**Background**

Wafer fabs watch the air around gas cabinets and process tools for arsine, which is dangerous well below 1 ppm. Their fixed gas monitors use a plug-in electrochemical sensor that wears out and is exchanged on site. We need such a sensor for monitors with the common "4-series" well, delivered ready to fit.

**Goals**

- Measure 0 to 10 ppm arsine in air, with at least 0.4 µA per ppm and 90% of the reading within 45 s.
- Last two years at -20 to 50 °C, 15 to 90% humidity and 0.9 to 1.1 atm, mounted in any position, without leaking.
- Be exchanged by hand without heating the sensor. Supply whatever the instrument builder needs to connect it to his board.
- Reach the user with straight pins and a gas face free of finger grease, after up to six months in store.
- Open by thumb, with 40 N at most and no tool.

**Constraints**

- Sensor body 20.0 mm across and 16.6 mm high, each within 0.2 mm. Gas face 16 mm across, with a flat ring outside it for the instrument's gasket.
- Base recess 18 mm across and 0.8 mm deep. Three round pins of 1.5 mm, 4.4 mm beyond the base rim, on a 13.5 mm circle. Seen from below: working at 12 o'clock, counter at 3, reference at 9.
- The host is a three-terminal potentiostat with no bias. Its board has 2.6 mm holes, and the sensor's rim rests on the board.
- The closed shipping container fits a carton compartment 35 mm square and 55 mm long.
- No silicone anywhere near the sensor.
- 10,000 a year, at a factory cost of 35 dollars or less for the complete set.
- The maker is a small sensor firm with a clean room. Cells are assembled by hand, and turned parts must use stock cutters.

# The design

**What the signal asks for**

Arsine gives eight electrons per molecule when it is oxidised. If the electrode can consume more gas than reaches it, the current depends only on the diffusion path and is linear. So I put a restriction in front of the electrode.

A capillary 2.3 mm across and 1.5 mm long has an area-to-length ratio of 2.77 mm. At 25 °C, 1 ppm is 4.1e-5 mol/m³, so the capillary alone passes 8 × 96,485 × 1.3e-5 × 4.1e-5 × 0.00277 = 1.1 µA. I estimate that the porous membranes and the spreading of the gas add about as much resistance again, which leaves about 0.6 µA/ppm. Without the capillary, the signal would depend much more on the catalyst as it ages.

Behind the capillary, gas spreads through a small room and eight channels, 0.3 mm deep. They hold about 13 mm³, so they fill in a second or two.

**Three electrodes in a 20 mm can**

Side by side on one membrane, the electrodes would need one contact plane only. But in a 15.4 mm bore, a 12 mm working electrode leaves a ring 1.7 mm wide for both others. I stack them instead: counter electrode at the bottom, then a glass-fibre separator, the reference ring, a glass-fibre wick, and the working electrode face down on top. All three electrodes are catalyst on porous PTFE, which lets gas through and holds acid back.

The stack sits in a tray on four legs, with the acid below. The tray's 3 mm centre hole lets the counter electrode breathe. The cap presses the stack down and the legs carry that load to the floor. The mats are 2.0 mm thick when free and 1.6 mm when clamped, or 1.4 mm where the reference ring lies. They are the spring that keeps every contact closed.

**Getting current out of sulfuric acid**

The electrolyte is 4 M sulfuric acid. Base metal in it would corrode, and its current would add to the signal. Solid platinum pins would cure that, but a plain 1.5 × 11.4 mm pin weighs 0.43 g. Three of them, at 30 dollars a gram, cost 39 dollars, more than the whole target.

So the pins are gold-plated 316 stainless steel and stay dry. Each is welded to a platinum ribbon of 0.5 × 0.05 mm, and 2 mm of epoxy covers the weld. Three ribbons weigh under 20 mg together. Each rises near the wall, 1.5 mm outside the counter and reference discs, and folds onto its own electrode. At least 0.4 mm of height separates it from the next.

**Acid that swells, in any position**

The fill is 0.6 ml. By estimate it shrinks to about 0.3 ml in dry air and swells to 1.2 ml at 90% humidity. The inside, mats included, takes about 1.4 ml.

Pressure must get out and acid must not. A plain vent hole in the floor would always be covered when the cell stands upright. I raise the 1.2 mm hole in a pipe to the middle of the reservoir, 5.1 mm above the floor. About 0.4 ml of the fill is free, and it takes roughly 0.5 ml to reach the mouth in the worst position. A porous PTFE disc over the hole's foot holds back liquid. The same pipe takes the filling needle.

Four tabs on the wick hang to 0.4 mm above the floor, so one reaches the acid when the cell lies on its side.

**Closing the can**

Body, cap and tray are injection-moulded ABS. Polypropylene would also stand the acid, but epoxy does not hold on it without treatment. The body is moulded round the pins. Two grooves in each pin anchor it, in a boss with 1.5 mm of plastic around the pin's widest part.

There are two barriers at the top. The working electrode's bare rim is heat-sealed to the body. Above it, a 15 × 1.5 mm EPDM O-ring is squeezed to 1.1 mm: 27%, with the groove about 84% full by volume. The cap is then welded by ultrasound. A ridge 0.4 mm wide and 0.3 mm high melts until the skirt stops on the body's shoulder, so the shoulder sets the squeeze. A rebate outside the weld takes the flash and keeps it out of the instrument's well.

**Plugging in**

Each pin gets a socket that is soldered to the board before the cell comes near it. The shell is turned brass, 2.54 mm across for the 2.6 mm hole, with a 3 mm flange that fits inside the cell's base recess. A bought four-finger clip closes to 1.3 mm on the 1.5 mm pin. The clip's band leaves 0.13 mm a side, which takes up small errors between the three holes. The pin ends 0.4 mm above the socket's floor.

**The jar**

A screw cap in stiff plastic needs a mould core that turns out of the thread. A snap cap in soft LDPE strips off a plain core: its bead stands 0.3 mm in at a radius of 14.4 mm, a stretch of 2%. It catches the polypropylene jar's bead by 0.2 mm a side. A lip, 0.05 mm a side tight in the mouth, closes the jar for storage.

Die-cut polyethylene foam holds the cell and needs only cheap knives. Two 4 mm rings carry the base rim, with a window round the pins. One such ring would not do: the rim sinks in by 1.2 mm and the pins with their link need 6 mm more. The loose top pad rises about 2 mm out of the opened jar, to be pinched. A latex finger cot comes with the set, so that no bare skin touches the gas face.

A link joins the working and reference pins in the jar, because a cell stored with open pins needs longer to settle. Conductive foam would join them too, but it squashes flat, and the cell could then be plugged in with its signal shorted. So the link is a solid bar, moulded in carbon-filled EPDM, as much conductive rubber is silicone. Its 1.3 mm holes grip the 1.5 mm pins. It stands 6 mm out of the base, to be pinched and pulled off, and 1.6 mm beyond the pin ends, which keeps them out of the sockets until then. Rubber of 100 Ω·cm puts about 0.5 kΩ between the pins, and 1 µA makes only 0.5 mV across that.

**Order of assembly**

1. Mould the body round the pins. Weld on the ribbons, standing upright, and pull-test them. Pot the wells and cure.
2. Lower in the tray and then the stack, folding each ribbon down in its turn.
3. Heat-seal the working electrode. Press the O-ring into the cap and weld the cap on.
4. Turn the cell over, fill it down the pipe and heat-seal the vent disc.
5. Stick on the dust membrane and label, then test in gas. Push the link onto the working and reference pins.
6. Put the foam pad in the jar. Set the rings on the pins and slide them in with the cell. Add the top pad, cap and jar label.
7. Press the clips into the socket shells and add them with the cot.

Every part of the stack goes in from above, which suits hand work.

**Check against the brief**

- Body size: met at nominal size, 20.1 mm across over the label and 16.6 mm high. That leaves 0.1 mm across for moulding tolerance, and the gate marks must be trimmed to suit.
- Gas face, recess and pins: met at nominal size. The face is 16 mm across with a flat ring 1.5 mm wide outside it, and the recess 18 by 0.8 mm. The 1.5 mm pins stand out 4.4 mm on a 13.5 mm circle, in the order asked.
- Signal: about 0.6 µA/ppm by calculation, to be tested up to 10 ppm and without bias. The membranes' share is the uncertain part.
- Response in 45 s: to be tested. The gas room is small, but the catalyst also takes time.
- Two years, climate, pressure and leakage: to be tested. The weak spot is long use in very damp air: at 90% humidity about 1 ml of acid is free, and 0.5 ml covers the vent's mouth. The disc still keeps it in, but pressure relief suffers. So the vent needs a second path before release, such as a porous PTFE strip that reaches gas in every position. If the PTFE rim crushes by 0.1 mm, the O-ring's squeeze falls to 20%.
- Exchange without heat: met, as only the sockets are soldered. By hand: not shown, as the force of the three clips must still be measured.
- Straight pins and a clean face after six months: to be tested. The foam clears the pins by 0.7 mm and the link by 0.1 mm, and the cot covers the finger.
- Opening force: to be tested. I expect about 80 N pulled straight and a third of that peeled by thumb.
- Container: met, 31.6 mm across and 48.7 mm long, for a compartment 35 mm square and 55 mm long.
- No silicone: met by the materials, provided that the moulds run without release agent and the bought adhesives and finger cots are free of it.
- Stock cutters: met. A 1 mm grooving tool cuts the pin's 1.1 mm grooves, and a 1.9 mm drill and end mill the shell's bore.
- Cost: not costed. Parts, moulds and hand work have to be priced against the 35 dollars before release. The platinum in the ribbons is worth under a dollar; the catalysts come on top.

Even with the link, a new cell needs some time to settle after it is plugged in, and meanwhile the monitor can misread arsine and leave people unwarned. So the jar label's print tells the user to pull off the link, plug the cell in and wait for a stated time before trusting the monitor. That time is still missing, from the model too: it must be measured on cells that were stored for six months with the link on, and printed on the label before release. The link's fit, its contact after storage and its pull on the pins must be tested as well.

design.py (build123d, millimetres) builds the pieces and their assembly, and ends with product, the parts list, where each made piece names the folder of its shop programs. Its other words: bodies: what moves as one, the first standing still; joins: how the copies of a body hold; joints: a tree, each at 0 in the pose drawn; after: joints that move first; holds_by: the pair that keeps a setting, or hand, or load; lifted: off the floor for this move; flexible: thin and springy; order: each copy with the way it comes from, and how far; show: about six seconds of the product at work; comes_out: pulls right out; beside: lies by the product; bends: pressed aside as the other moves; in_place: wound, tied or threaded where it sits; yearly: how many are made in a year; spec: the ratings, loads, sizes and flows of such a product; fills: oil, gas, sand, potting or vacuum in a vessel, not drawn.

FILE: design.py
"""Arsine electrochemical gas sensor, 4-series, 0 to 10 ppm, packed in its jar, with sockets and a finger cot."""
from math import atan2, cos, degrees, exp, radians, sin, tan

from build123d import *

DRAFT = 0.5
SLOPE = tan(radians(DRAFT))
UP = (Align.CENTER, Align.CENTER, Align.MIN)

# Jar and cap, along z from the jar's foot
JAR_D, JAR_H, JAR_WALL, JAR_CORNER = 28, 47.5, 1.2, 0.8
BEAD, BEAD_Z, CATCH_ANGLE = 0.6, JAR_H - 1.5, 25  # snap bead
CAP_D, CAP_H, CAP_WALL, CAP_CORNER = 31, 10, 1.2, 1
BAND_D, BAND_H, SEAM = 31.6, 4.5, 0.2
CATCH, LEAD_IN, CAP_PLAY, LIP_H, LIP_T, LIP_TIGHT, LIP_LEAD = 0.2, 7, 0.1, 2.5, 1, 0.05, 0.2  # snap and sealing lip
CAP_SLOPE, CATCH_SLOPE = tan(radians(1)), tan(radians(CATCH_ANGLE))
CAP_Z = JAR_H + CAP_WALL - CAP_H
LABEL_L, LABEL_H, LABEL_Z, FILM = 50, 13.5, 14.5, 0.1
FOAM_D, TOP_PAD_D, PAD_T, RING_T, PIN_ROOM = 25.8, 23, 12, 4, 0.7
RIM_SINK, FACE_SINK = 1.2, 0.6  # the cell's rim and face press so far into the foam, and the cap's ceiling takes the rest

# Cell, along z from its base rim: 4-series outline and pin pattern
CELL_D, CELL_H, FACE_D, RECESS_D, RECESS_H = 20, 16.6, 16, 18, 0.8
PIN_D, PIN_OUT, PIN_CIRCLE = 1.5, 4.4, 13.5
PIN_ANGLES = {"counter": 180, "reference": 0, "working": 90}
PIN_PLACES = [Rot(0, 0, angle) * Pos(PIN_CIRCLE / 2, 0, -PIN_OUT) for angle in PIN_ANGLES.values()]
LINK_SPAN, LINK_W, LINK_HOLE, LINK_OUT = PIN_CIRCLE * sin(radians(45)), 2.7, 1.3, 6  # fits the foam's window and stands out past the pins

# Inside of the cell
BORE_D, FLOOR_Z, SHOULDER_Z, SPIGOT_D, RIM_Z = 15.4, 2.4, 12.3, 17.9, 13.8
BODY_PARTING, CAP_PARTING = 10.5, 15  # partings and gates lie clear of the weld; the body's gate is between the label's ends
DIRECTOR_W, DIRECTOR_H = 0.4, 0.3  # ridge under the cap's skirt, which melts into the body's shoulder in the weld
SLIP, SPIGOT_LEAD, SKIRT_LEAD = 0.08, 0.15, 0.2  # the skirt's play a side on the spigot, and their lead-ins
TRAP_W, TRAP_H = 0.15, 0.4  # rebate round the skirt that takes the weld's flash
BOSS_D, BOSS_Z, WELL_D, WELL_H, FLOOR_CORNER = 5, 9, 3, 2, 0.6
LAND_D, LAND_L, GROOVE_D, GROOVE_W, PIN_CHAMFER, TIP_R = 2, 1.2, 1.4, 1.1, 0.25, 0.6
FILL_D, PIPE_D, PIPE_Z, VENT_SEAT, VENT_DEPTH, VENT_DISC_D = 1.2, 3.5, 7.5, 6, 0.4, 5.5
CAPILLARY_D, CAPILLARY_L = 2.3, 1.5  # sets the sensitivity, about 0.6 uA/ppm
DUST_SEAT, DUST_DEPTH, PLENUM_D, PLENUM_H, ROOM_D, CHANNEL_W, CAP_EDGE = 16.4, 0.3, 10, 0.5, 3.6, 1, 0.3
ORING_BORE, CORD, GLAND_H, GLAND_IN, GLAND_OUT = 15, 1.5, 1.1, 13.8, 17.8  # the gland's outer wall grips the ring
TABLE_D, TABLE_WALL, TABLE_HOLE, TRAY_D, TRAY_H = 15.1, 1.2, 3, 12.2, 1.5
GATE_FLAT = 0.5  # one lug of the table is cut back, so that the gate's stub clears the bore
LEG_D, LEG_GAP, TAB_NOTCH, FOIL_NOTCH, NOTCH_R, NOTCH_ANGLE = 11.2, 4.2, 4, 2, 5.75, 22.5
MEMBRANE, MAT_D, WICK_T, SEPARATOR_T, SQUEEZE = 0.2, 12, 0.5, 1.5, 0.4  # the squeezed mats are the stack's spring
WORKING_D, COUNTER_D, REFERENCE_D, REFERENCE_HOLE = 17.6, 11.5, 11.5, 6.7
TAB_W, TAB_DROP, TAB_ANGLE = 3, 11, 45
FOIL_W, FOIL_T, FOIL_R, FOOT_END, RISER, FOIL_TIP = 0.5, 0.05, 0.2, 6, 7.3, 3.5
CELL_LABEL_L, CELL_LABEL_H, CELL_LABEL_Z, CELL_FILM = 58, 10, 1.5, 0.05
CEILING_Z = CELL_H - DUST_DEPTH - PLENUM_H - CAPILLARY_L
WICK_Z = RIM_Z - WICK_T
SEPARATOR_Z = WICK_Z - SEPARATOR_T
TABLE_Z = SEPARATOR_Z + SQUEEZE - MEMBRANE
LEG_Z = TABLE_Z - TABLE_WALL
FOIL_Z = {"counter": TABLE_Z + MEMBRANE, "reference": WICK_Z, "working": RIM_Z - FOIL_T}
WELL_Z = BOSS_Z - WELL_H
PIN_L = PIN_OUT + WELL_Z
GROOVES = [PIN_L - n * (LAND_L + GROOVE_W) for n in (1, 2)]
SHANK_L = GROOVES[-1] - LAND_L

# Board socket for the 1.5 pin of a 4-series cell, along z from its closed end
SOCKET_D = 2.54
SOCKET_L, FLANGE_D, FLANGE_T, SOCKET_CHAMFER = 5.6, 3, 0.4, 0.15
SOCKET_BORE, SOCKET_DEPTH = 1.9, 5.2  # the pin floats 0.13 a side in the clip and stays 0.4 off the floor
CLIP_L, CLIP_BAND, CLIP_T, CLIP_THROAT, CLIP_SLIT, CLIP_TIGHT = 3, 0.9, 0.07, 1.3, 0.35, 0.1

# Finger cot: its rolled rim, and the folds of its slack tip (x, y, angle, length, height)
COT_D, COT_ROLL, COT_WEB, FOLD_W = 19, 2.6, 0.3, 1.1
COT_FOLDS = [(-5, 2, 75, 4, 1.5), (-1, 6, 15, 4, 1.3), (0, 1.5, 25, 4.5, 1.2), (-1, -1.5, 12, 5.5, 1.6), (-2.5, -4.5, -25, 3.5, 1.2)]

COT_AT = (-20.5, 25)
SOCKETS_AT = [(-34, 17.5, 3), (-25, 12.5, 155), (10, 12, 90)]


def jar_r(z):
    return JAR_D / 2 - (JAR_H - z) * SLOPE


def cell_r(z):
    return CELL_D / 2 - min(abs(z - BODY_PARTING), abs(z - CAP_PARTING)) * SLOPE


def bore_r(z):
    return BORE_D / 2 - (RIM_Z - z) * SLOPE


# The land that is welded, between the skirt's lead-in and the flash trap
SKIRT_R = SPIGOT_D / 2 + SLIP + (RIM_Z + MEMBRANE - SHOULDER_Z) * SLOPE
WELD_IN, WELD_OUT = SKIRT_R + SKIRT_LEAD, cell_r(SHOULDER_Z) - TRAP_W


def make_jar():
    r, root = JAR_D / 2, BEAD_Z - BEAD / CATCH_SLOPE
    with BuildPart() as jar:
        with BuildSketch(Plane.XZ) as wall:
            Polygon((0, 0), (jar_r(0), 0), (jar_r(root), root), (r + BEAD, BEAD_Z), (r, JAR_H),
                    (r - JAR_WALL, JAR_H), (jar_r(JAR_WALL) - JAR_WALL, JAR_WALL), (0, JAR_WALL), align=None)
            foot, floor = wall.vertices().group_by(Axis.Y)[:2]
            fillet(foot.sort_by(Axis.X)[-1], JAR_CORNER)
            fillet(floor.sort_by(Axis.X)[-1], JAR_WALL / 2)
        revolve(axis=Axis.Z)
    return jar.part


def make_jar_cap():
    """Snap cap: a thumb peels its bead over the jar's; its lip is tight in the jar's mouth, and its ceiling presses the pad."""
    groove, band, top = JAR_D / 2 + BEAD + CAP_PLAY, BAND_D / 2, CAP_H - CAP_WALL
    root, rise, mouth = BEAD_Z - CAP_Z + CAP_PLAY / CATCH_SLOPE, CATCH + CAP_PLAY, JAR_D / 2 - JAR_WALL + LIP_TIGHT
    crest = root - rise / CATCH_SLOPE
    with BuildPart() as cap:
        with BuildSketch(Plane.XZ) as wall:
            Polygon((0, top), (mouth - LIP_T, top), (mouth - LIP_T, top - LIP_H), (mouth - LIP_LEAD, top - LIP_H), (mouth, top - LIP_H / 2), (mouth, top),
                    (groove - (top - root) * CAP_SLOPE, top), (groove, root), (groove - rise, crest), (groove - rise, crest - rise),
                    (groove, crest - rise - rise / tan(radians(LEAD_IN))), (groove + BAND_H * CAP_SLOPE, 0), (band, 0), (band - BAND_H * CAP_SLOPE, BAND_H),
                    (CAP_D / 2 - SEAM, BAND_H), (CAP_D / 2, BAND_H + 2 * SEAM), (CAP_D / 2 - (CAP_H - BAND_H) * CAP_SLOPE, CAP_H), (0, CAP_H), align=None)
            fillet(wall.vertices().group_by(Axis.Y)[-1].sort_by(Axis.X)[-1], CAP_CORNER)
            fillet(wall.vertices().sort_by_distance((mouth - LIP_T, top))[0], LIP_T / 2)
        revolve(axis=Axis.Z)
    return cap.part


def wrap(radius, length, height, film):
    """A self-adhesive film round the z axis, its middle toward -y."""
    angle = degrees(length / (radius + film / 2))
    with BuildPart() as label:
        with BuildSketch(Plane.XZ.rotated((0, 0, -90 - angle / 2))):
            with Locations((radius, 0)):
                Rectangle(film, height, align=Align.MIN)
        revolve(axis=Axis.Z, revolution_arc=angle)
    return label.part


def make_jar_label():
    return wrap(jar_r(LABEL_Z + LABEL_H), LABEL_L, LABEL_H, FILM)


def make_cell_label():
    return wrap(CELL_D / 2, CELL_LABEL_L, CELL_LABEL_H, CELL_FILM)


def disc(d, thickness, hole=0):
    with BuildPart() as part:
        with BuildSketch():
            Circle(d / 2)
            if hole:
                Circle(hole / 2, mode=Mode.SUBTRACT)
        extrude(amount=thickness)
    return part.part


def make_foam_pad():
    return disc(FOAM_D, PAD_T)


def make_top_pad():
    """Free in the bore and inside the cap's lip; it rises 2 mm out of the opened jar, to be pinched or tipped out"""
    return disc(TOP_PAD_D, PAD_T)


def make_foam_ring():
    """Two of them carry the cell's rim; the window clears the three pins and centres the cell by them"""
    with BuildPart() as ring:
        with BuildSketch(mode=Mode.PRIVATE) as window:
            Polygon(*[(place.position.X, place.position.Y) for place in PIN_PLACES], align=None)
            offset(amount=PIN_D / 2 + PIN_ROOM)
        with BuildSketch():
            Circle(FOAM_D / 2)
            add(window.sketch, mode=Mode.SUBTRACT)
        extrude(amount=RING_T)
    return ring.part


def make_pin():
    """4-series contact pin from its tip; two grooves anchor it in the body"""
    r, land = PIN_D / 2, LAND_D / 2
    with BuildPart() as pin:
        with BuildSketch(Plane.XZ) as half:
            Polygon((0, 0), (r, 0), (r, SHANK_L), (land, SHANK_L + land - r), (land, PIN_L - PIN_CHAMFER), (land - PIN_CHAMFER, PIN_L), (0, PIN_L), align=None)
            fillet(half.vertices().group_by(Axis.Y)[0].sort_by(Axis.X)[-1], TIP_R)
            with Locations(*[(GROOVE_D / 2, z) for z in GROOVES]):
                Rectangle(land, GROOVE_W, align=Align.MIN, mode=Mode.SUBTRACT)
        revolve(axis=Axis.Z)
    return pin.part


def make_cell_body():
    """Reservoir cup, moulded round the three pins, with a potting well over each.
    The fill and vent hole rises in a pipe to the reservoir's middle, which is above the acid however the cell lies"""
    seat, spigot, taper = RECESS_H + VENT_DEPTH, SPIGOT_D / 2, (PIPE_Z - FLOOR_Z) * SLOPE
    with BuildPart() as body:
        for place in PIN_PLACES:
            with Locations(place * Pos(0, 0, PIN_OUT + RECESS_H)):
                Cone(BOSS_D / 2 + (BOSS_Z - RECESS_H) * SLOPE, BOSS_D / 2, BOSS_Z - RECESS_H, align=UP)
            with Locations(place * Pos(0, 0, PIN_L)):
                Cone(WELL_D / 2, WELL_D / 2 + WELL_H * SLOPE, WELL_H, align=UP, mode=Mode.SUBTRACT)
        with BuildSketch(Plane.XZ) as wall:
            Polygon((bore_r(FLOOR_Z), FLOOR_Z), (PIPE_D / 2, FLOOR_Z), (PIPE_D / 2 - taper, PIPE_Z), (FILL_D / 2 + taper, PIPE_Z), (FILL_D / 2, FLOOR_Z),
                    (FILL_D / 2, seat), (VENT_SEAT / 2, seat), (VENT_SEAT / 2, RECESS_H), (RECESS_D / 2, RECESS_H), (RECESS_D / 2 + RECESS_H * SLOPE, 0), (cell_r(0), 0),
                    (CELL_D / 2, BODY_PARTING), (cell_r(SHOULDER_Z), SHOULDER_Z), (spigot, SHOULDER_Z), (spigot - (RIM_Z - SHOULDER_Z) * SLOPE, RIM_Z - SPIGOT_LEAD),
                    (spigot - SPIGOT_LEAD, RIM_Z), (BORE_D / 2, RIM_Z), align=None)
            fillet([wall.vertices().sort_by_distance((d / 2, FLOOR_Z))[0] for d in (BORE_D, PIPE_D)], FLOOR_CORNER)
        revolve(axis=Axis.Z)
        add([place * make_pin() for place in PIN_PLACES], mode=Mode.SUBTRACT)
    return body.part


def make_potting():
    """Epoxy in the well, over a pin's end and its weld: it seals the pin's passage, and only the platinum comes out into the acid"""
    with BuildPart() as potting:
        with Locations((PIN_CIRCLE / 2, 0, WELL_Z)):
            Cone(WELL_D / 2, WELL_D / 2 + WELL_H * SLOPE, WELL_H, align=UP)
        with Locations((0, 0, WELL_Z)):
            Cone(bore_r(WELL_Z), bore_r(RIM_Z), RIM_Z - WELL_Z, align=UP, mode=Mode.INTERSECT)
        add(collector("working"), mode=Mode.SUBTRACT)
    return potting.part


def make_cell_cap():
    """Gas face, capillary, eight gas channels that end with the catalyst, the O-ring's gland, and the skirt with its ridge"""
    seat, electrode = CELL_H - DUST_DEPTH, RIM_Z + MEMBRANE
    plenum, trap, ridge = seat - PLENUM_H, SHOULDER_Z + TRAP_H, (WELD_IN + WELD_OUT) / 2
    ceiling, gland = CEILING_Z, electrode + GLAND_H
    with BuildPart() as cap:
        with BuildSketch(Plane.XZ) as wall:
            Polygon((CAPILLARY_D / 2, plenum), (CAPILLARY_D / 2, ceiling), (ROOM_D / 2, ceiling), (ROOM_D / 2, electrode),
                    (GLAND_IN / 2, electrode), (GLAND_IN / 2, gland), (GLAND_OUT / 2, gland), (GLAND_OUT / 2, electrode + SKIRT_LEAD),
                    (SPIGOT_D / 2 + SLIP, electrode), (SKIRT_R, SHOULDER_Z + SKIRT_LEAD), (WELD_IN, SHOULDER_Z), (ridge - DIRECTOR_W / 2, SHOULDER_Z),
                    (ridge, SHOULDER_Z - DIRECTOR_H), (ridge + DIRECTOR_W / 2, SHOULDER_Z), (WELD_OUT, SHOULDER_Z),
                    (WELD_OUT, trap), (CELL_D / 2 - (CAP_PARTING - trap) * SLOPE, trap), (CELL_D / 2, CAP_PARTING), (cell_r(CELL_H), CELL_H),
                    (DUST_SEAT / 2, CELL_H), (DUST_SEAT / 2, seat), (PLENUM_D / 2, seat), (PLENUM_D / 2, plenum), align=None)
            fillet(wall.vertices().group_by(Axis.Y)[-1].sort_by(Axis.X)[-1], CAP_EDGE)
            fillet(wall.vertices().sort_by_distance((GLAND_OUT / 2, gland))[0], CAP_EDGE)
        revolve(axis=Axis.Z)
        with BuildSketch(Plane.XY.offset(electrode)):
            with PolarLocations(0, 4, NOTCH_ANGLE, 180):
                Rectangle(MAT_D, CHANNEL_W)
        extrude(amount=ceiling - electrode, mode=Mode.SUBTRACT)
    return cap.part


def make_table():
    """Tray for the stack, notched for wick tabs and collectors; its four legs key between the pin bosses"""
    with BuildPart() as table:
        with BuildSketch(Plane.XY.offset(LEG_Z)):
            Circle(TABLE_D / 2)
            Circle(TABLE_HOLE / 2, mode=Mode.SUBTRACT)
            for angle, width in ((NOTCH_ANGLE, FOIL_NOTCH), (NOTCH_ANGLE + TAB_ANGLE, TAB_NOTCH)):
                with PolarLocations(NOTCH_R, 4, angle):
                    Rectangle(width, width, align=(Align.MIN, Align.CENTER), mode=Mode.SUBTRACT)
            with Locations((TABLE_D / 2, 0)):
                Rectangle(2 * GATE_FLAT, TABLE_D, mode=Mode.SUBTRACT)
        extrude(amount=TABLE_WALL + TRAY_H)
        with Locations((0, 0, TABLE_Z)):
            Cylinder(TRAY_D / 2, TRAY_H, align=UP, mode=Mode.SUBTRACT)
        with BuildSketch(Plane.XY.offset(LEG_Z)):
            Circle(LEG_D / 2)
            Circle(LEG_D / 2 - TABLE_WALL, mode=Mode.SUBTRACT)
            with PolarLocations(0, 2, NOTCH_ANGLE, 180):
                Rectangle(TABLE_D, LEG_GAP, mode=Mode.SUBTRACT)
        extrude(amount=LEG_Z - FLOOR_Z, dir=(0, 0, -1), taper=DRAFT)
    return table.part


def make_working_electrode():  # gold on porous PTFE, active face down; its bare rim is heat-sealed to the body
    return disc(WORKING_D, MEMBRANE)


def make_reference_electrode():  # platinum black, active face up; the mats meet through its hole
    return disc(REFERENCE_D, MEMBRANE, REFERENCE_HOLE)


def make_counter_electrode():  # platinum black, active face up
    return disc(COUNTER_D, MEMBRANE)


def make_separator():
    return disc(MAT_D, SEPARATOR_T)


def make_wick():
    """Upper separator, with four tabs that hang into the acid"""
    side = MAT_D / 2 + 1.5 * WICK_T
    with BuildPart() as wick:
        Cylinder(MAT_D / 2, WICK_T, align=UP)
        for angle in (0, 90):
            with BuildSketch(Plane.XZ.rotated((0, 0, angle))):
                with BuildLine():
                    FilletPolyline((-side, WICK_T - TAB_DROP), (-side, WICK_T / 2), (side, WICK_T / 2), (side, WICK_T - TAB_DROP), radius=1.5 * WICK_T)
                trace(line_width=WICK_T)
            extrude(amount=TAB_W / 2, both=True)
    return wick.part


def collector(electrode):
    """Platinum ribbon as it lies at last: from the pin's end up the wall, clear of the other electrodes, and folded onto its own"""
    foot, top = WELL_Z + FOIL_T / 2, FOIL_Z[electrode] + FOIL_T / 2
    with BuildPart() as ribbon:
        with BuildSketch(Plane.XZ):
            with BuildLine():
                FilletPolyline((FOOT_END, foot), (RISER, foot), (RISER, top), (FOIL_TIP, top), radius=FOIL_R)
            trace(line_width=FOIL_T)
        extrude(amount=FOIL_W / 2, both=True)
    return ribbon.part


def make_counter_collector():
    return collector("counter")


def make_reference_collector():
    return collector("reference")


def make_working_collector():
    return collector("working")


def make_o_ring():
    with BuildPart() as ring:
        Torus((ORING_BORE + CORD) / 2, CORD / 2)
    return ring.part


def make_dust_membrane():
    return disc(FACE_D, MEMBRANE)


def make_vent_membrane():
    return disc(VENT_DISC_D, MEMBRANE)


def make_shorting_link():
    """Conductive rubber bar, tight on the reference and working pins; the cell can't be plugged in until it is pulled off"""
    with BuildPart() as link:
        with BuildSketch():
            SlotCenterToCenter(LINK_SPAN, LINK_W)
            with Locations((-LINK_SPAN / 2, 0), (LINK_SPAN / 2, 0)):
                Circle(LINK_HOLE / 2, mode=Mode.SUBTRACT)
        extrude(amount=LINK_OUT + RECESS_H)
    return link.part


def make_socket_shell():
    r, bore, c, floor = SOCKET_D / 2, SOCKET_BORE / 2, SOCKET_CHAMFER, SOCKET_L - SOCKET_DEPTH
    with BuildPart() as shell:
        with BuildSketch(Plane.XZ):
            Polygon((0, 0), (r - c, 0), (r, c), (r, SOCKET_L - FLANGE_T), (FLANGE_D / 2, SOCKET_L - FLANGE_T), (FLANGE_D / 2, SOCKET_L),
                    (bore + c, SOCKET_L), (bore, SOCKET_L - c), (bore, floor), (0, floor), align=None)
        revolve(axis=Axis.Z)
    return shell.part


def make_socket_clip():
    """Four fingers that close under the pin's diameter, on a split band whose flared rim stops in the shell's mouth"""
    r, throat, band, c = (SOCKET_BORE + CLIP_TIGHT) / 2, CLIP_THROAT / 2, CLIP_L - CLIP_BAND, SOCKET_CHAMFER
    with BuildPart() as clip:
        with BuildSketch(Plane.XZ):
            Polygon((throat, 0), (throat + CLIP_T, 0), (r, band), (r, CLIP_L - c), (r + c, CLIP_L), (r + c - CLIP_T, CLIP_L),
                    (r - CLIP_T, CLIP_L - c), (r - CLIP_T, band), align=None)
        revolve(axis=Axis.Z)
        with PolarLocations(0, 2, angular_range=180):
            Box(SOCKET_D, CLIP_SLIT, band, align=UP, mode=Mode.SUBTRACT)
        Box(SOCKET_D, CLIP_SLIT, CLIP_L, align=(Align.MIN, Align.CENTER, Align.MIN), mode=Mode.SUBTRACT)
    return clip.part


def fold_height(x, y):
    offsets = [(Vector(x - u, y - v).rotate(Axis.Z, -angle), length, height) for u, v, angle, length, height in COT_FOLDS]
    return sum(height * exp(-(p.X / length) ** 2 - (p.Y / FOLD_W) ** 2) for p, length, height in offsets)


def make_finger_cot():
    middle, grid = (COT_D - COT_ROLL) / 2, [COT_D * (k / 24 - 0.5) for k in range(25)]
    tip = Face.make_surface_from_array_of_points([[(x, y, fold_height(x, y) - 2 * COT_WEB) for x in grid] for y in grid], tol=0.05)
    with BuildPart() as cot:
        extrude(tip, amount=COT_WEB, dir=(0, 0, 1))
        Cylinder(middle, 2 * COT_ROLL, mode=Mode.INTERSECT)
        Torus(middle, COT_ROLL / 2)
    return cot.part


FOOT_R = jar_r(JAR_CORNER)
LEAN = atan2(BAND_D / 2 - FOOT_R, CAP_Z - JAR_CORNER)
JAR = Pos(0, 0, BAND_D / 2 * cos(LEAN) - CAP_Z * sin(LEAN)) * Rot(degrees(LEAN) - 90, 0, 0)
AXIS = [0, cos(LEAN), sin(LEAN)]
RING_Z = JAR_WALL + PAD_T
CELL_Z = RING_Z + 2 * RING_T - RIM_SINK
CELL = JAR * Pos(0, 0, CELL_Z)
TILT = atan2((FLANGE_D - SOCKET_D) / 2, SOCKET_L - FLANGE_T - SOCKET_CHAMFER)
SOCKETS = [Pos(x, y, SOCKET_D / 2 * cos(TILT) - SOCKET_CHAMFER * sin(TILT)) * Rot(0, 0, way) * Rot(0, 90 - degrees(TILT), 0) for x, y, way in SOCKETS_AT]

if __name__ == "__main__":
    assembly = Compound(children=[
        JAR * make_jar(),  # Jar-1
        JAR * Pos(0, 0, CAP_Z) * make_jar_cap(),  # Jar cap-1
        JAR * Pos(0, 0, LABEL_Z) * make_jar_label(),  # Jar label-1
        JAR * Pos(0, 0, JAR_WALL) * make_foam_pad(),  # Foam pad-1
        CELL * Pos(0, 0, CELL_H - FACE_SINK) * make_top_pad(),  # Top pad-1
        *[JAR * Pos(0, 0, z) * make_foam_ring() for z in (RING_Z, RING_Z + RING_T)],  # Foam ring
        CELL * make_cell_body(),  # Cell body-1
        *[CELL * place * make_pin() for place in PIN_PLACES],  # Pin
        *[CELL * Rot(0, 0, angle) * make_potting() for angle in PIN_ANGLES.values()],  # Potting
        CELL * Rot(0, 0, -NOTCH_ANGLE) * make_table(),  # Table-1
        CELL * Pos(0, 0, TABLE_Z) * make_counter_electrode(),  # Counter electrode-1
        CELL * Rot(0, 0, PIN_ANGLES["counter"]) * make_counter_collector(),  # Counter collector-1
        CELL * Pos(0, 0, SEPARATOR_Z) * make_separator(),  # Separator-1
        CELL * Pos(0, 0, WICK_Z - MEMBRANE) * make_reference_electrode(),  # Reference electrode-1
        CELL * Rot(0, 0, PIN_ANGLES["reference"]) * make_reference_collector(),  # Reference collector-1
        CELL * Pos(0, 0, WICK_Z) * Rot(0, 0, TAB_ANGLE) * make_wick(),  # Wick-1
        CELL * Rot(0, 0, PIN_ANGLES["working"]) * make_working_collector(),  # Working collector-1
        CELL * Pos(0, 0, RIM_Z) * make_working_electrode(),  # Working electrode-1
        CELL * Pos(0, 0, RIM_Z + MEMBRANE + GLAND_H / 2) * make_o_ring(),  # O-ring-1
        CELL * make_cell_cap(),  # Cell cap-1
        CELL * Pos(0, 0, CELL_H - DUST_DEPTH) * make_dust_membrane(),  # Dust membrane-1
        CELL * Pos(0, 0, RECESS_H + VENT_DEPTH - MEMBRANE) * make_vent_membrane(),  # Vent membrane-1
        CELL * Pos(0, 0, CELL_LABEL_Z) * Rot(0, 0, -90) * make_cell_label(),  # Cell label-1
        CELL * Pos(PIN_CIRCLE / 4, PIN_CIRCLE / 4, -LINK_OUT) * Rot(0, 0, -45) * make_shorting_link(),  # Shorting link-1
        *[place * make_socket_shell() for place in SOCKETS],  # Socket shell
        *[place * Pos(0, 0, SOCKET_L - CLIP_L) * make_socket_clip() for place in SOCKETS],  # Socket clip
        Pos(*COT_AT, COT_ROLL / 2) * make_finger_cot(),  # Finger cot-1
    ])

PINS, POTTINGS = ([f"{name}-{n}" for n in (1, 2, 3)] for name in ("Pin", "Potting"))
COLLECTORS = [f"{name.title()} collector-1" for name in PIN_ANGLES]
STACK = ["Table-1", "Counter electrode-1", "Separator-1", "Reference electrode-1", "Wick-1", "Working electrode-1"]
CELL_COPIES = ["Cell body-1", *PINS, *COLLECTORS, *POTTINGS, *STACK, "O-ring-1", "Cell cap-1", "Vent membrane-1", "Dust membrane-1", "Cell label-1", "Shorting link-1"]
# The collectors are plain lengths of ribbon, snipped off at the welder and bent only as they are laid in
RIBBON = {"bought": f"annealed platinum ribbon {FOIL_W} x {FOIL_T}, off the spool", "material": "platinum", "finish": "platinum", "flexible": True}
MOUTH, BACK = list((JAR * Pos(0, 0, JAR_H)).position), [-v for v in AXIS]


def at(z):
    """A point on the cell's axis."""
    return list((CELL * Pos(0, 0, z)).position)


def put(copy, way, travel):
    return {"put": [copy], "from": way, "travel": travel}


product = {
    "name": "Arsine electrochemical gas sensor, 4-series, 0 to 10 ppm, in its shipping jar",
    "yearly": 10000,
    "pieces": {
        "Jar": {"folder": "jar", "material": "PP", "finish": "white plastic"},
        "Jar cap": {"folder": "jar_cap", "material": "LDPE", "finish": "white plastic", "flexible": True},
        "Jar label": {"folder": "jar_label", "material": "polyester film", "finish": "aluminium", "flexible": True},  # the film comes metallised; its print tells the user to pull off the link and wait
        "Foam pad": {"folder": "foam_pad", "material": "foam", "finish": "#e8e8e4 plastic"},
        "Top pad": {"folder": "top_pad", "material": "foam", "finish": "#e8e8e4 plastic"},
        "Foam ring": {"folder": "foam_ring", "material": "foam", "finish": "#e8e8e4 plastic"},
        "Cell body": {"folder": "cell_body", "material": "ABS", "finish": "black plastic"},
        "Pin": {"folder": "pin", "material": "stainless steel 316", "finish": "gold"},
        "Potting": {"folder": "potting", "material": "cast epoxy", "finish": "black plastic"},
        "Table": {"folder": "table", "material": "ABS", "finish": "black plastic"},
        # the electrodes' PTFE is the porous grade, with a sintered catalyst on one face
        "Counter electrode": {"folder": "counter_electrode", "material": "PTFE", "finish": "black plastic"},
        "Reference electrode": {"folder": "reference_electrode", "material": "PTFE", "finish": "black plastic"},
        "Working electrode": {"folder": "working_electrode", "material": "PTFE", "finish": "#9a7a35 plastic"},
        "Separator": {"folder": "separator", "material": "felt", "finish": "white felt"},  # glass-fibre mat
        "Wick": {"folder": "wick", "material": "felt", "finish": "white felt"},  # glass-fibre mat
        **{f"{name.title()} collector": RIBBON for name in PIN_ANGLES},
        "O-ring": {"bought": "ORING 15x1.5", "material": "rubber EPDM"},  # 60 Shore A, peroxide-cured
        "Cell cap": {"folder": "cell_cap", "material": "ABS", "finish": "black plastic"},
        "Dust membrane": {"bought": "self-adhesive porous PTFE filter disc 16 x 0.2", "material": "PTFE", "finish": "white plastic", "grams": 0.03},
        "Vent membrane": {"bought": "porous PTFE vent disc 5.5 x 0.2", "material": "PTFE", "finish": "white plastic", "grams": 0.01},
        "Cell label": {"folder": "cell_label", "material": "polyester film", "finish": "#c4c8cc plastic", "flexible": True},
        "Shorting link": {"folder": "shorting_link", "material": "rubber EPDM", "finish": "black rubber"},  # carbon-filled to conduct, peroxide-cured
        "Socket shell": {"folder": "socket_shell", "material": "brass C360", "finish": "gold"},
        "Socket clip": {"bought": "four-finger contact clip for 1.5 pins, gold-plated", "material": "beryllium copper", "finish": "gold", "grams": 0.01},
        "Finger cot": {"bought": "rolled latex finger cot, size M", "material": "rubber NR", "finish": "#e4e0d0 rubber", "grams": 0.5},
    },
    "bodies": {"jar": ["Jar-1"], "cap": ["Jar cap-1"], "pad": ["Top pad-1"], "cell": CELL_COPIES},
    "joins": [
        ["Jar label-1", "Jar-1", "glue"],  # pressure-sensitive
        *[[foam, "Jar-1", "press"] for foam in ("Foam pad-1", "Foam ring-1", "Foam ring-2")],
        *[[pin, "Cell body-1", "overmould"] for pin in PINS],
        *[[ribbon, pin, "weld"] for ribbon, pin in zip(COLLECTORS, PINS)],  # micro spot welds, between a 1 mm tip in the well and the pin's outer end
        *[[potting, "Cell body-1", "glue"] for potting in POTTINGS],
        *[[membrane, "Cell body-1", "weld"] for membrane in ("Working electrode-1", "Vent membrane-1")],  # heat-sealed: the ABS melts into the pores
        ["Cell cap-1", "Cell body-1", "weld"],  # ultrasonic
        ["Dust membrane-1", "Cell cap-1", "glue"],  # by the adhesive ring that it comes with
        ["Cell label-1", "Cell body-1", "glue"],
        *[["Shorting link-1", pin, "press"] for pin in PINS[1:]],  # on the reference and working pins, until the user pulls it off
        *[[f"Socket clip-{n}", f"Socket shell-{n}", "press"] for n in (1, 2, 3)],
    ],
    "joints": [  # all three come right off in the hand
        {"name": "open", "type": "slide", "on": "jar", "moves": "cap", "at": MOUTH, "axis": AXIS, "range": [0, 55], "comes_out": True, "lifted": True, "holds_by": ["Jar cap-1", "Jar-1"]},
        {"name": "unpad", "type": "slide", "on": "jar", "moves": "pad", "at": MOUTH, "axis": AXIS, "range": [0, 42], "comes_out": True, "lifted": True, "after": {"open": 55}},
        {"name": "unpack", "type": "slide", "on": "jar", "moves": "cell", "at": MOUTH, "axis": AXIS, "range": [0, 36], "comes_out": True, "lifted": True, "after": {"open": 55, "unpad": 42}},
    ],
    "bends": [["Jar cap-1", "Jar-1"]],
    "fills": [{"in": "Cell body-1", "of": "4 M sulfuric acid in water", "litres": 0.0006}],
    "beside": [f"Socket {part}-{n}" for part in ("shell", "clip") for n in (1, 2, 3)] + ["Finger cot-1"],
    "order": [
        {"put": ["Jar-1"]},
        put("Foam pad-1", AXIS, 50),
        {"group": "cell", "steps": [
            {"put": PINS},
            put("Cell body-1", AXIS, 20),  # moulded round the pins, not slid on
            {"put": COLLECTORS, "from": AXIS, "travel": 20},  # welded into the empty body, standing straight up, and pull-tested
            {"put": POTTINGS, "in_place": "poured"},
            *[put(copy, AXIS, 20) for copy in STACK],  # past the upright ribbons, each folded down in its turn; the sealing head centres on the spigot
            {"group": "lid", "steps": [{"put": ["Cell cap-1"]}, put("O-ring-1", BACK, 10)]},
            put("@lid", AXIS, 20),
            put("Vent membrane-1", BACK, 10),  # after the acid is filled in by a needle down the pipe, which leaves the seat dry
            put("Dust membrane-1", AXIS, 10),
            {"put": ["Cell label-1"], "in_place": "wound"},  # rolled on once
            put("Shorting link-1", BACK, 10),  # after the test in gas
        ]},
        {"group": "nest", "steps": [{"put": ["@cell"]}, put("Foam ring-2", BACK, 10), put("Foam ring-1", BACK, 10)]},  # in sight, outside the jar
        *[put(copy, AXIS, 50) for copy in ("@nest", "Top pad-1", "Jar cap-1")],
        {"put": ["Jar label-1"], "in_place": "wound"},  # rolled on once
        *[step for n, place in enumerate(SOCKETS, 1) for step in (
            {"group": f"socket {n}", "steps": [{"put": [f"Socket shell-{n}"]}, put(f"Socket clip-{n}", list(place.z_axis.direction), 5)]},
            put(f"@socket {n}", [0, -1, 0], 30))],
        put("Finger cot-1", [-0.5, 1, 0], 40),
    ],
    "show": [{"move": {"open": 55}, "seconds": 1.5}, {"move": {"unpad": 42}, "seconds": 1}, {"move": {"unpack": 36}, "seconds": 2},
             {"move": {"open": 0, "unpad": 0, "unpack": 0}, "seconds": 1.5}],
    "spec": {
        "mates": [["Cell body-1", "4-series base, three pins 1.5 on a 13.5 circle", at(0), BACK],
                  ["Cell cap-1", "4-series gas face 16", at(CELL_H), AXIS]],
        "wetted": ["Cell body-1", "Cell cap-1", "O-ring-1", "Dust membrane-1", "Vent membrane-1", *STACK, *COLLECTORS, *POTTINGS],
        "meets": ["AsH3 to 10 ppm in air", "4 M H2SO4"],
        "range_c": [-20, 50],
        "flows": [{"of": "air", "bar": 0, "in": at(CEILING_Z + CAPILLARY_L), "out": at(CEILING_Z), "bore": CAPILLARY_D}],
        "loads": [{"in": "Cell body-1", "bar": 0.1}],
    },
}
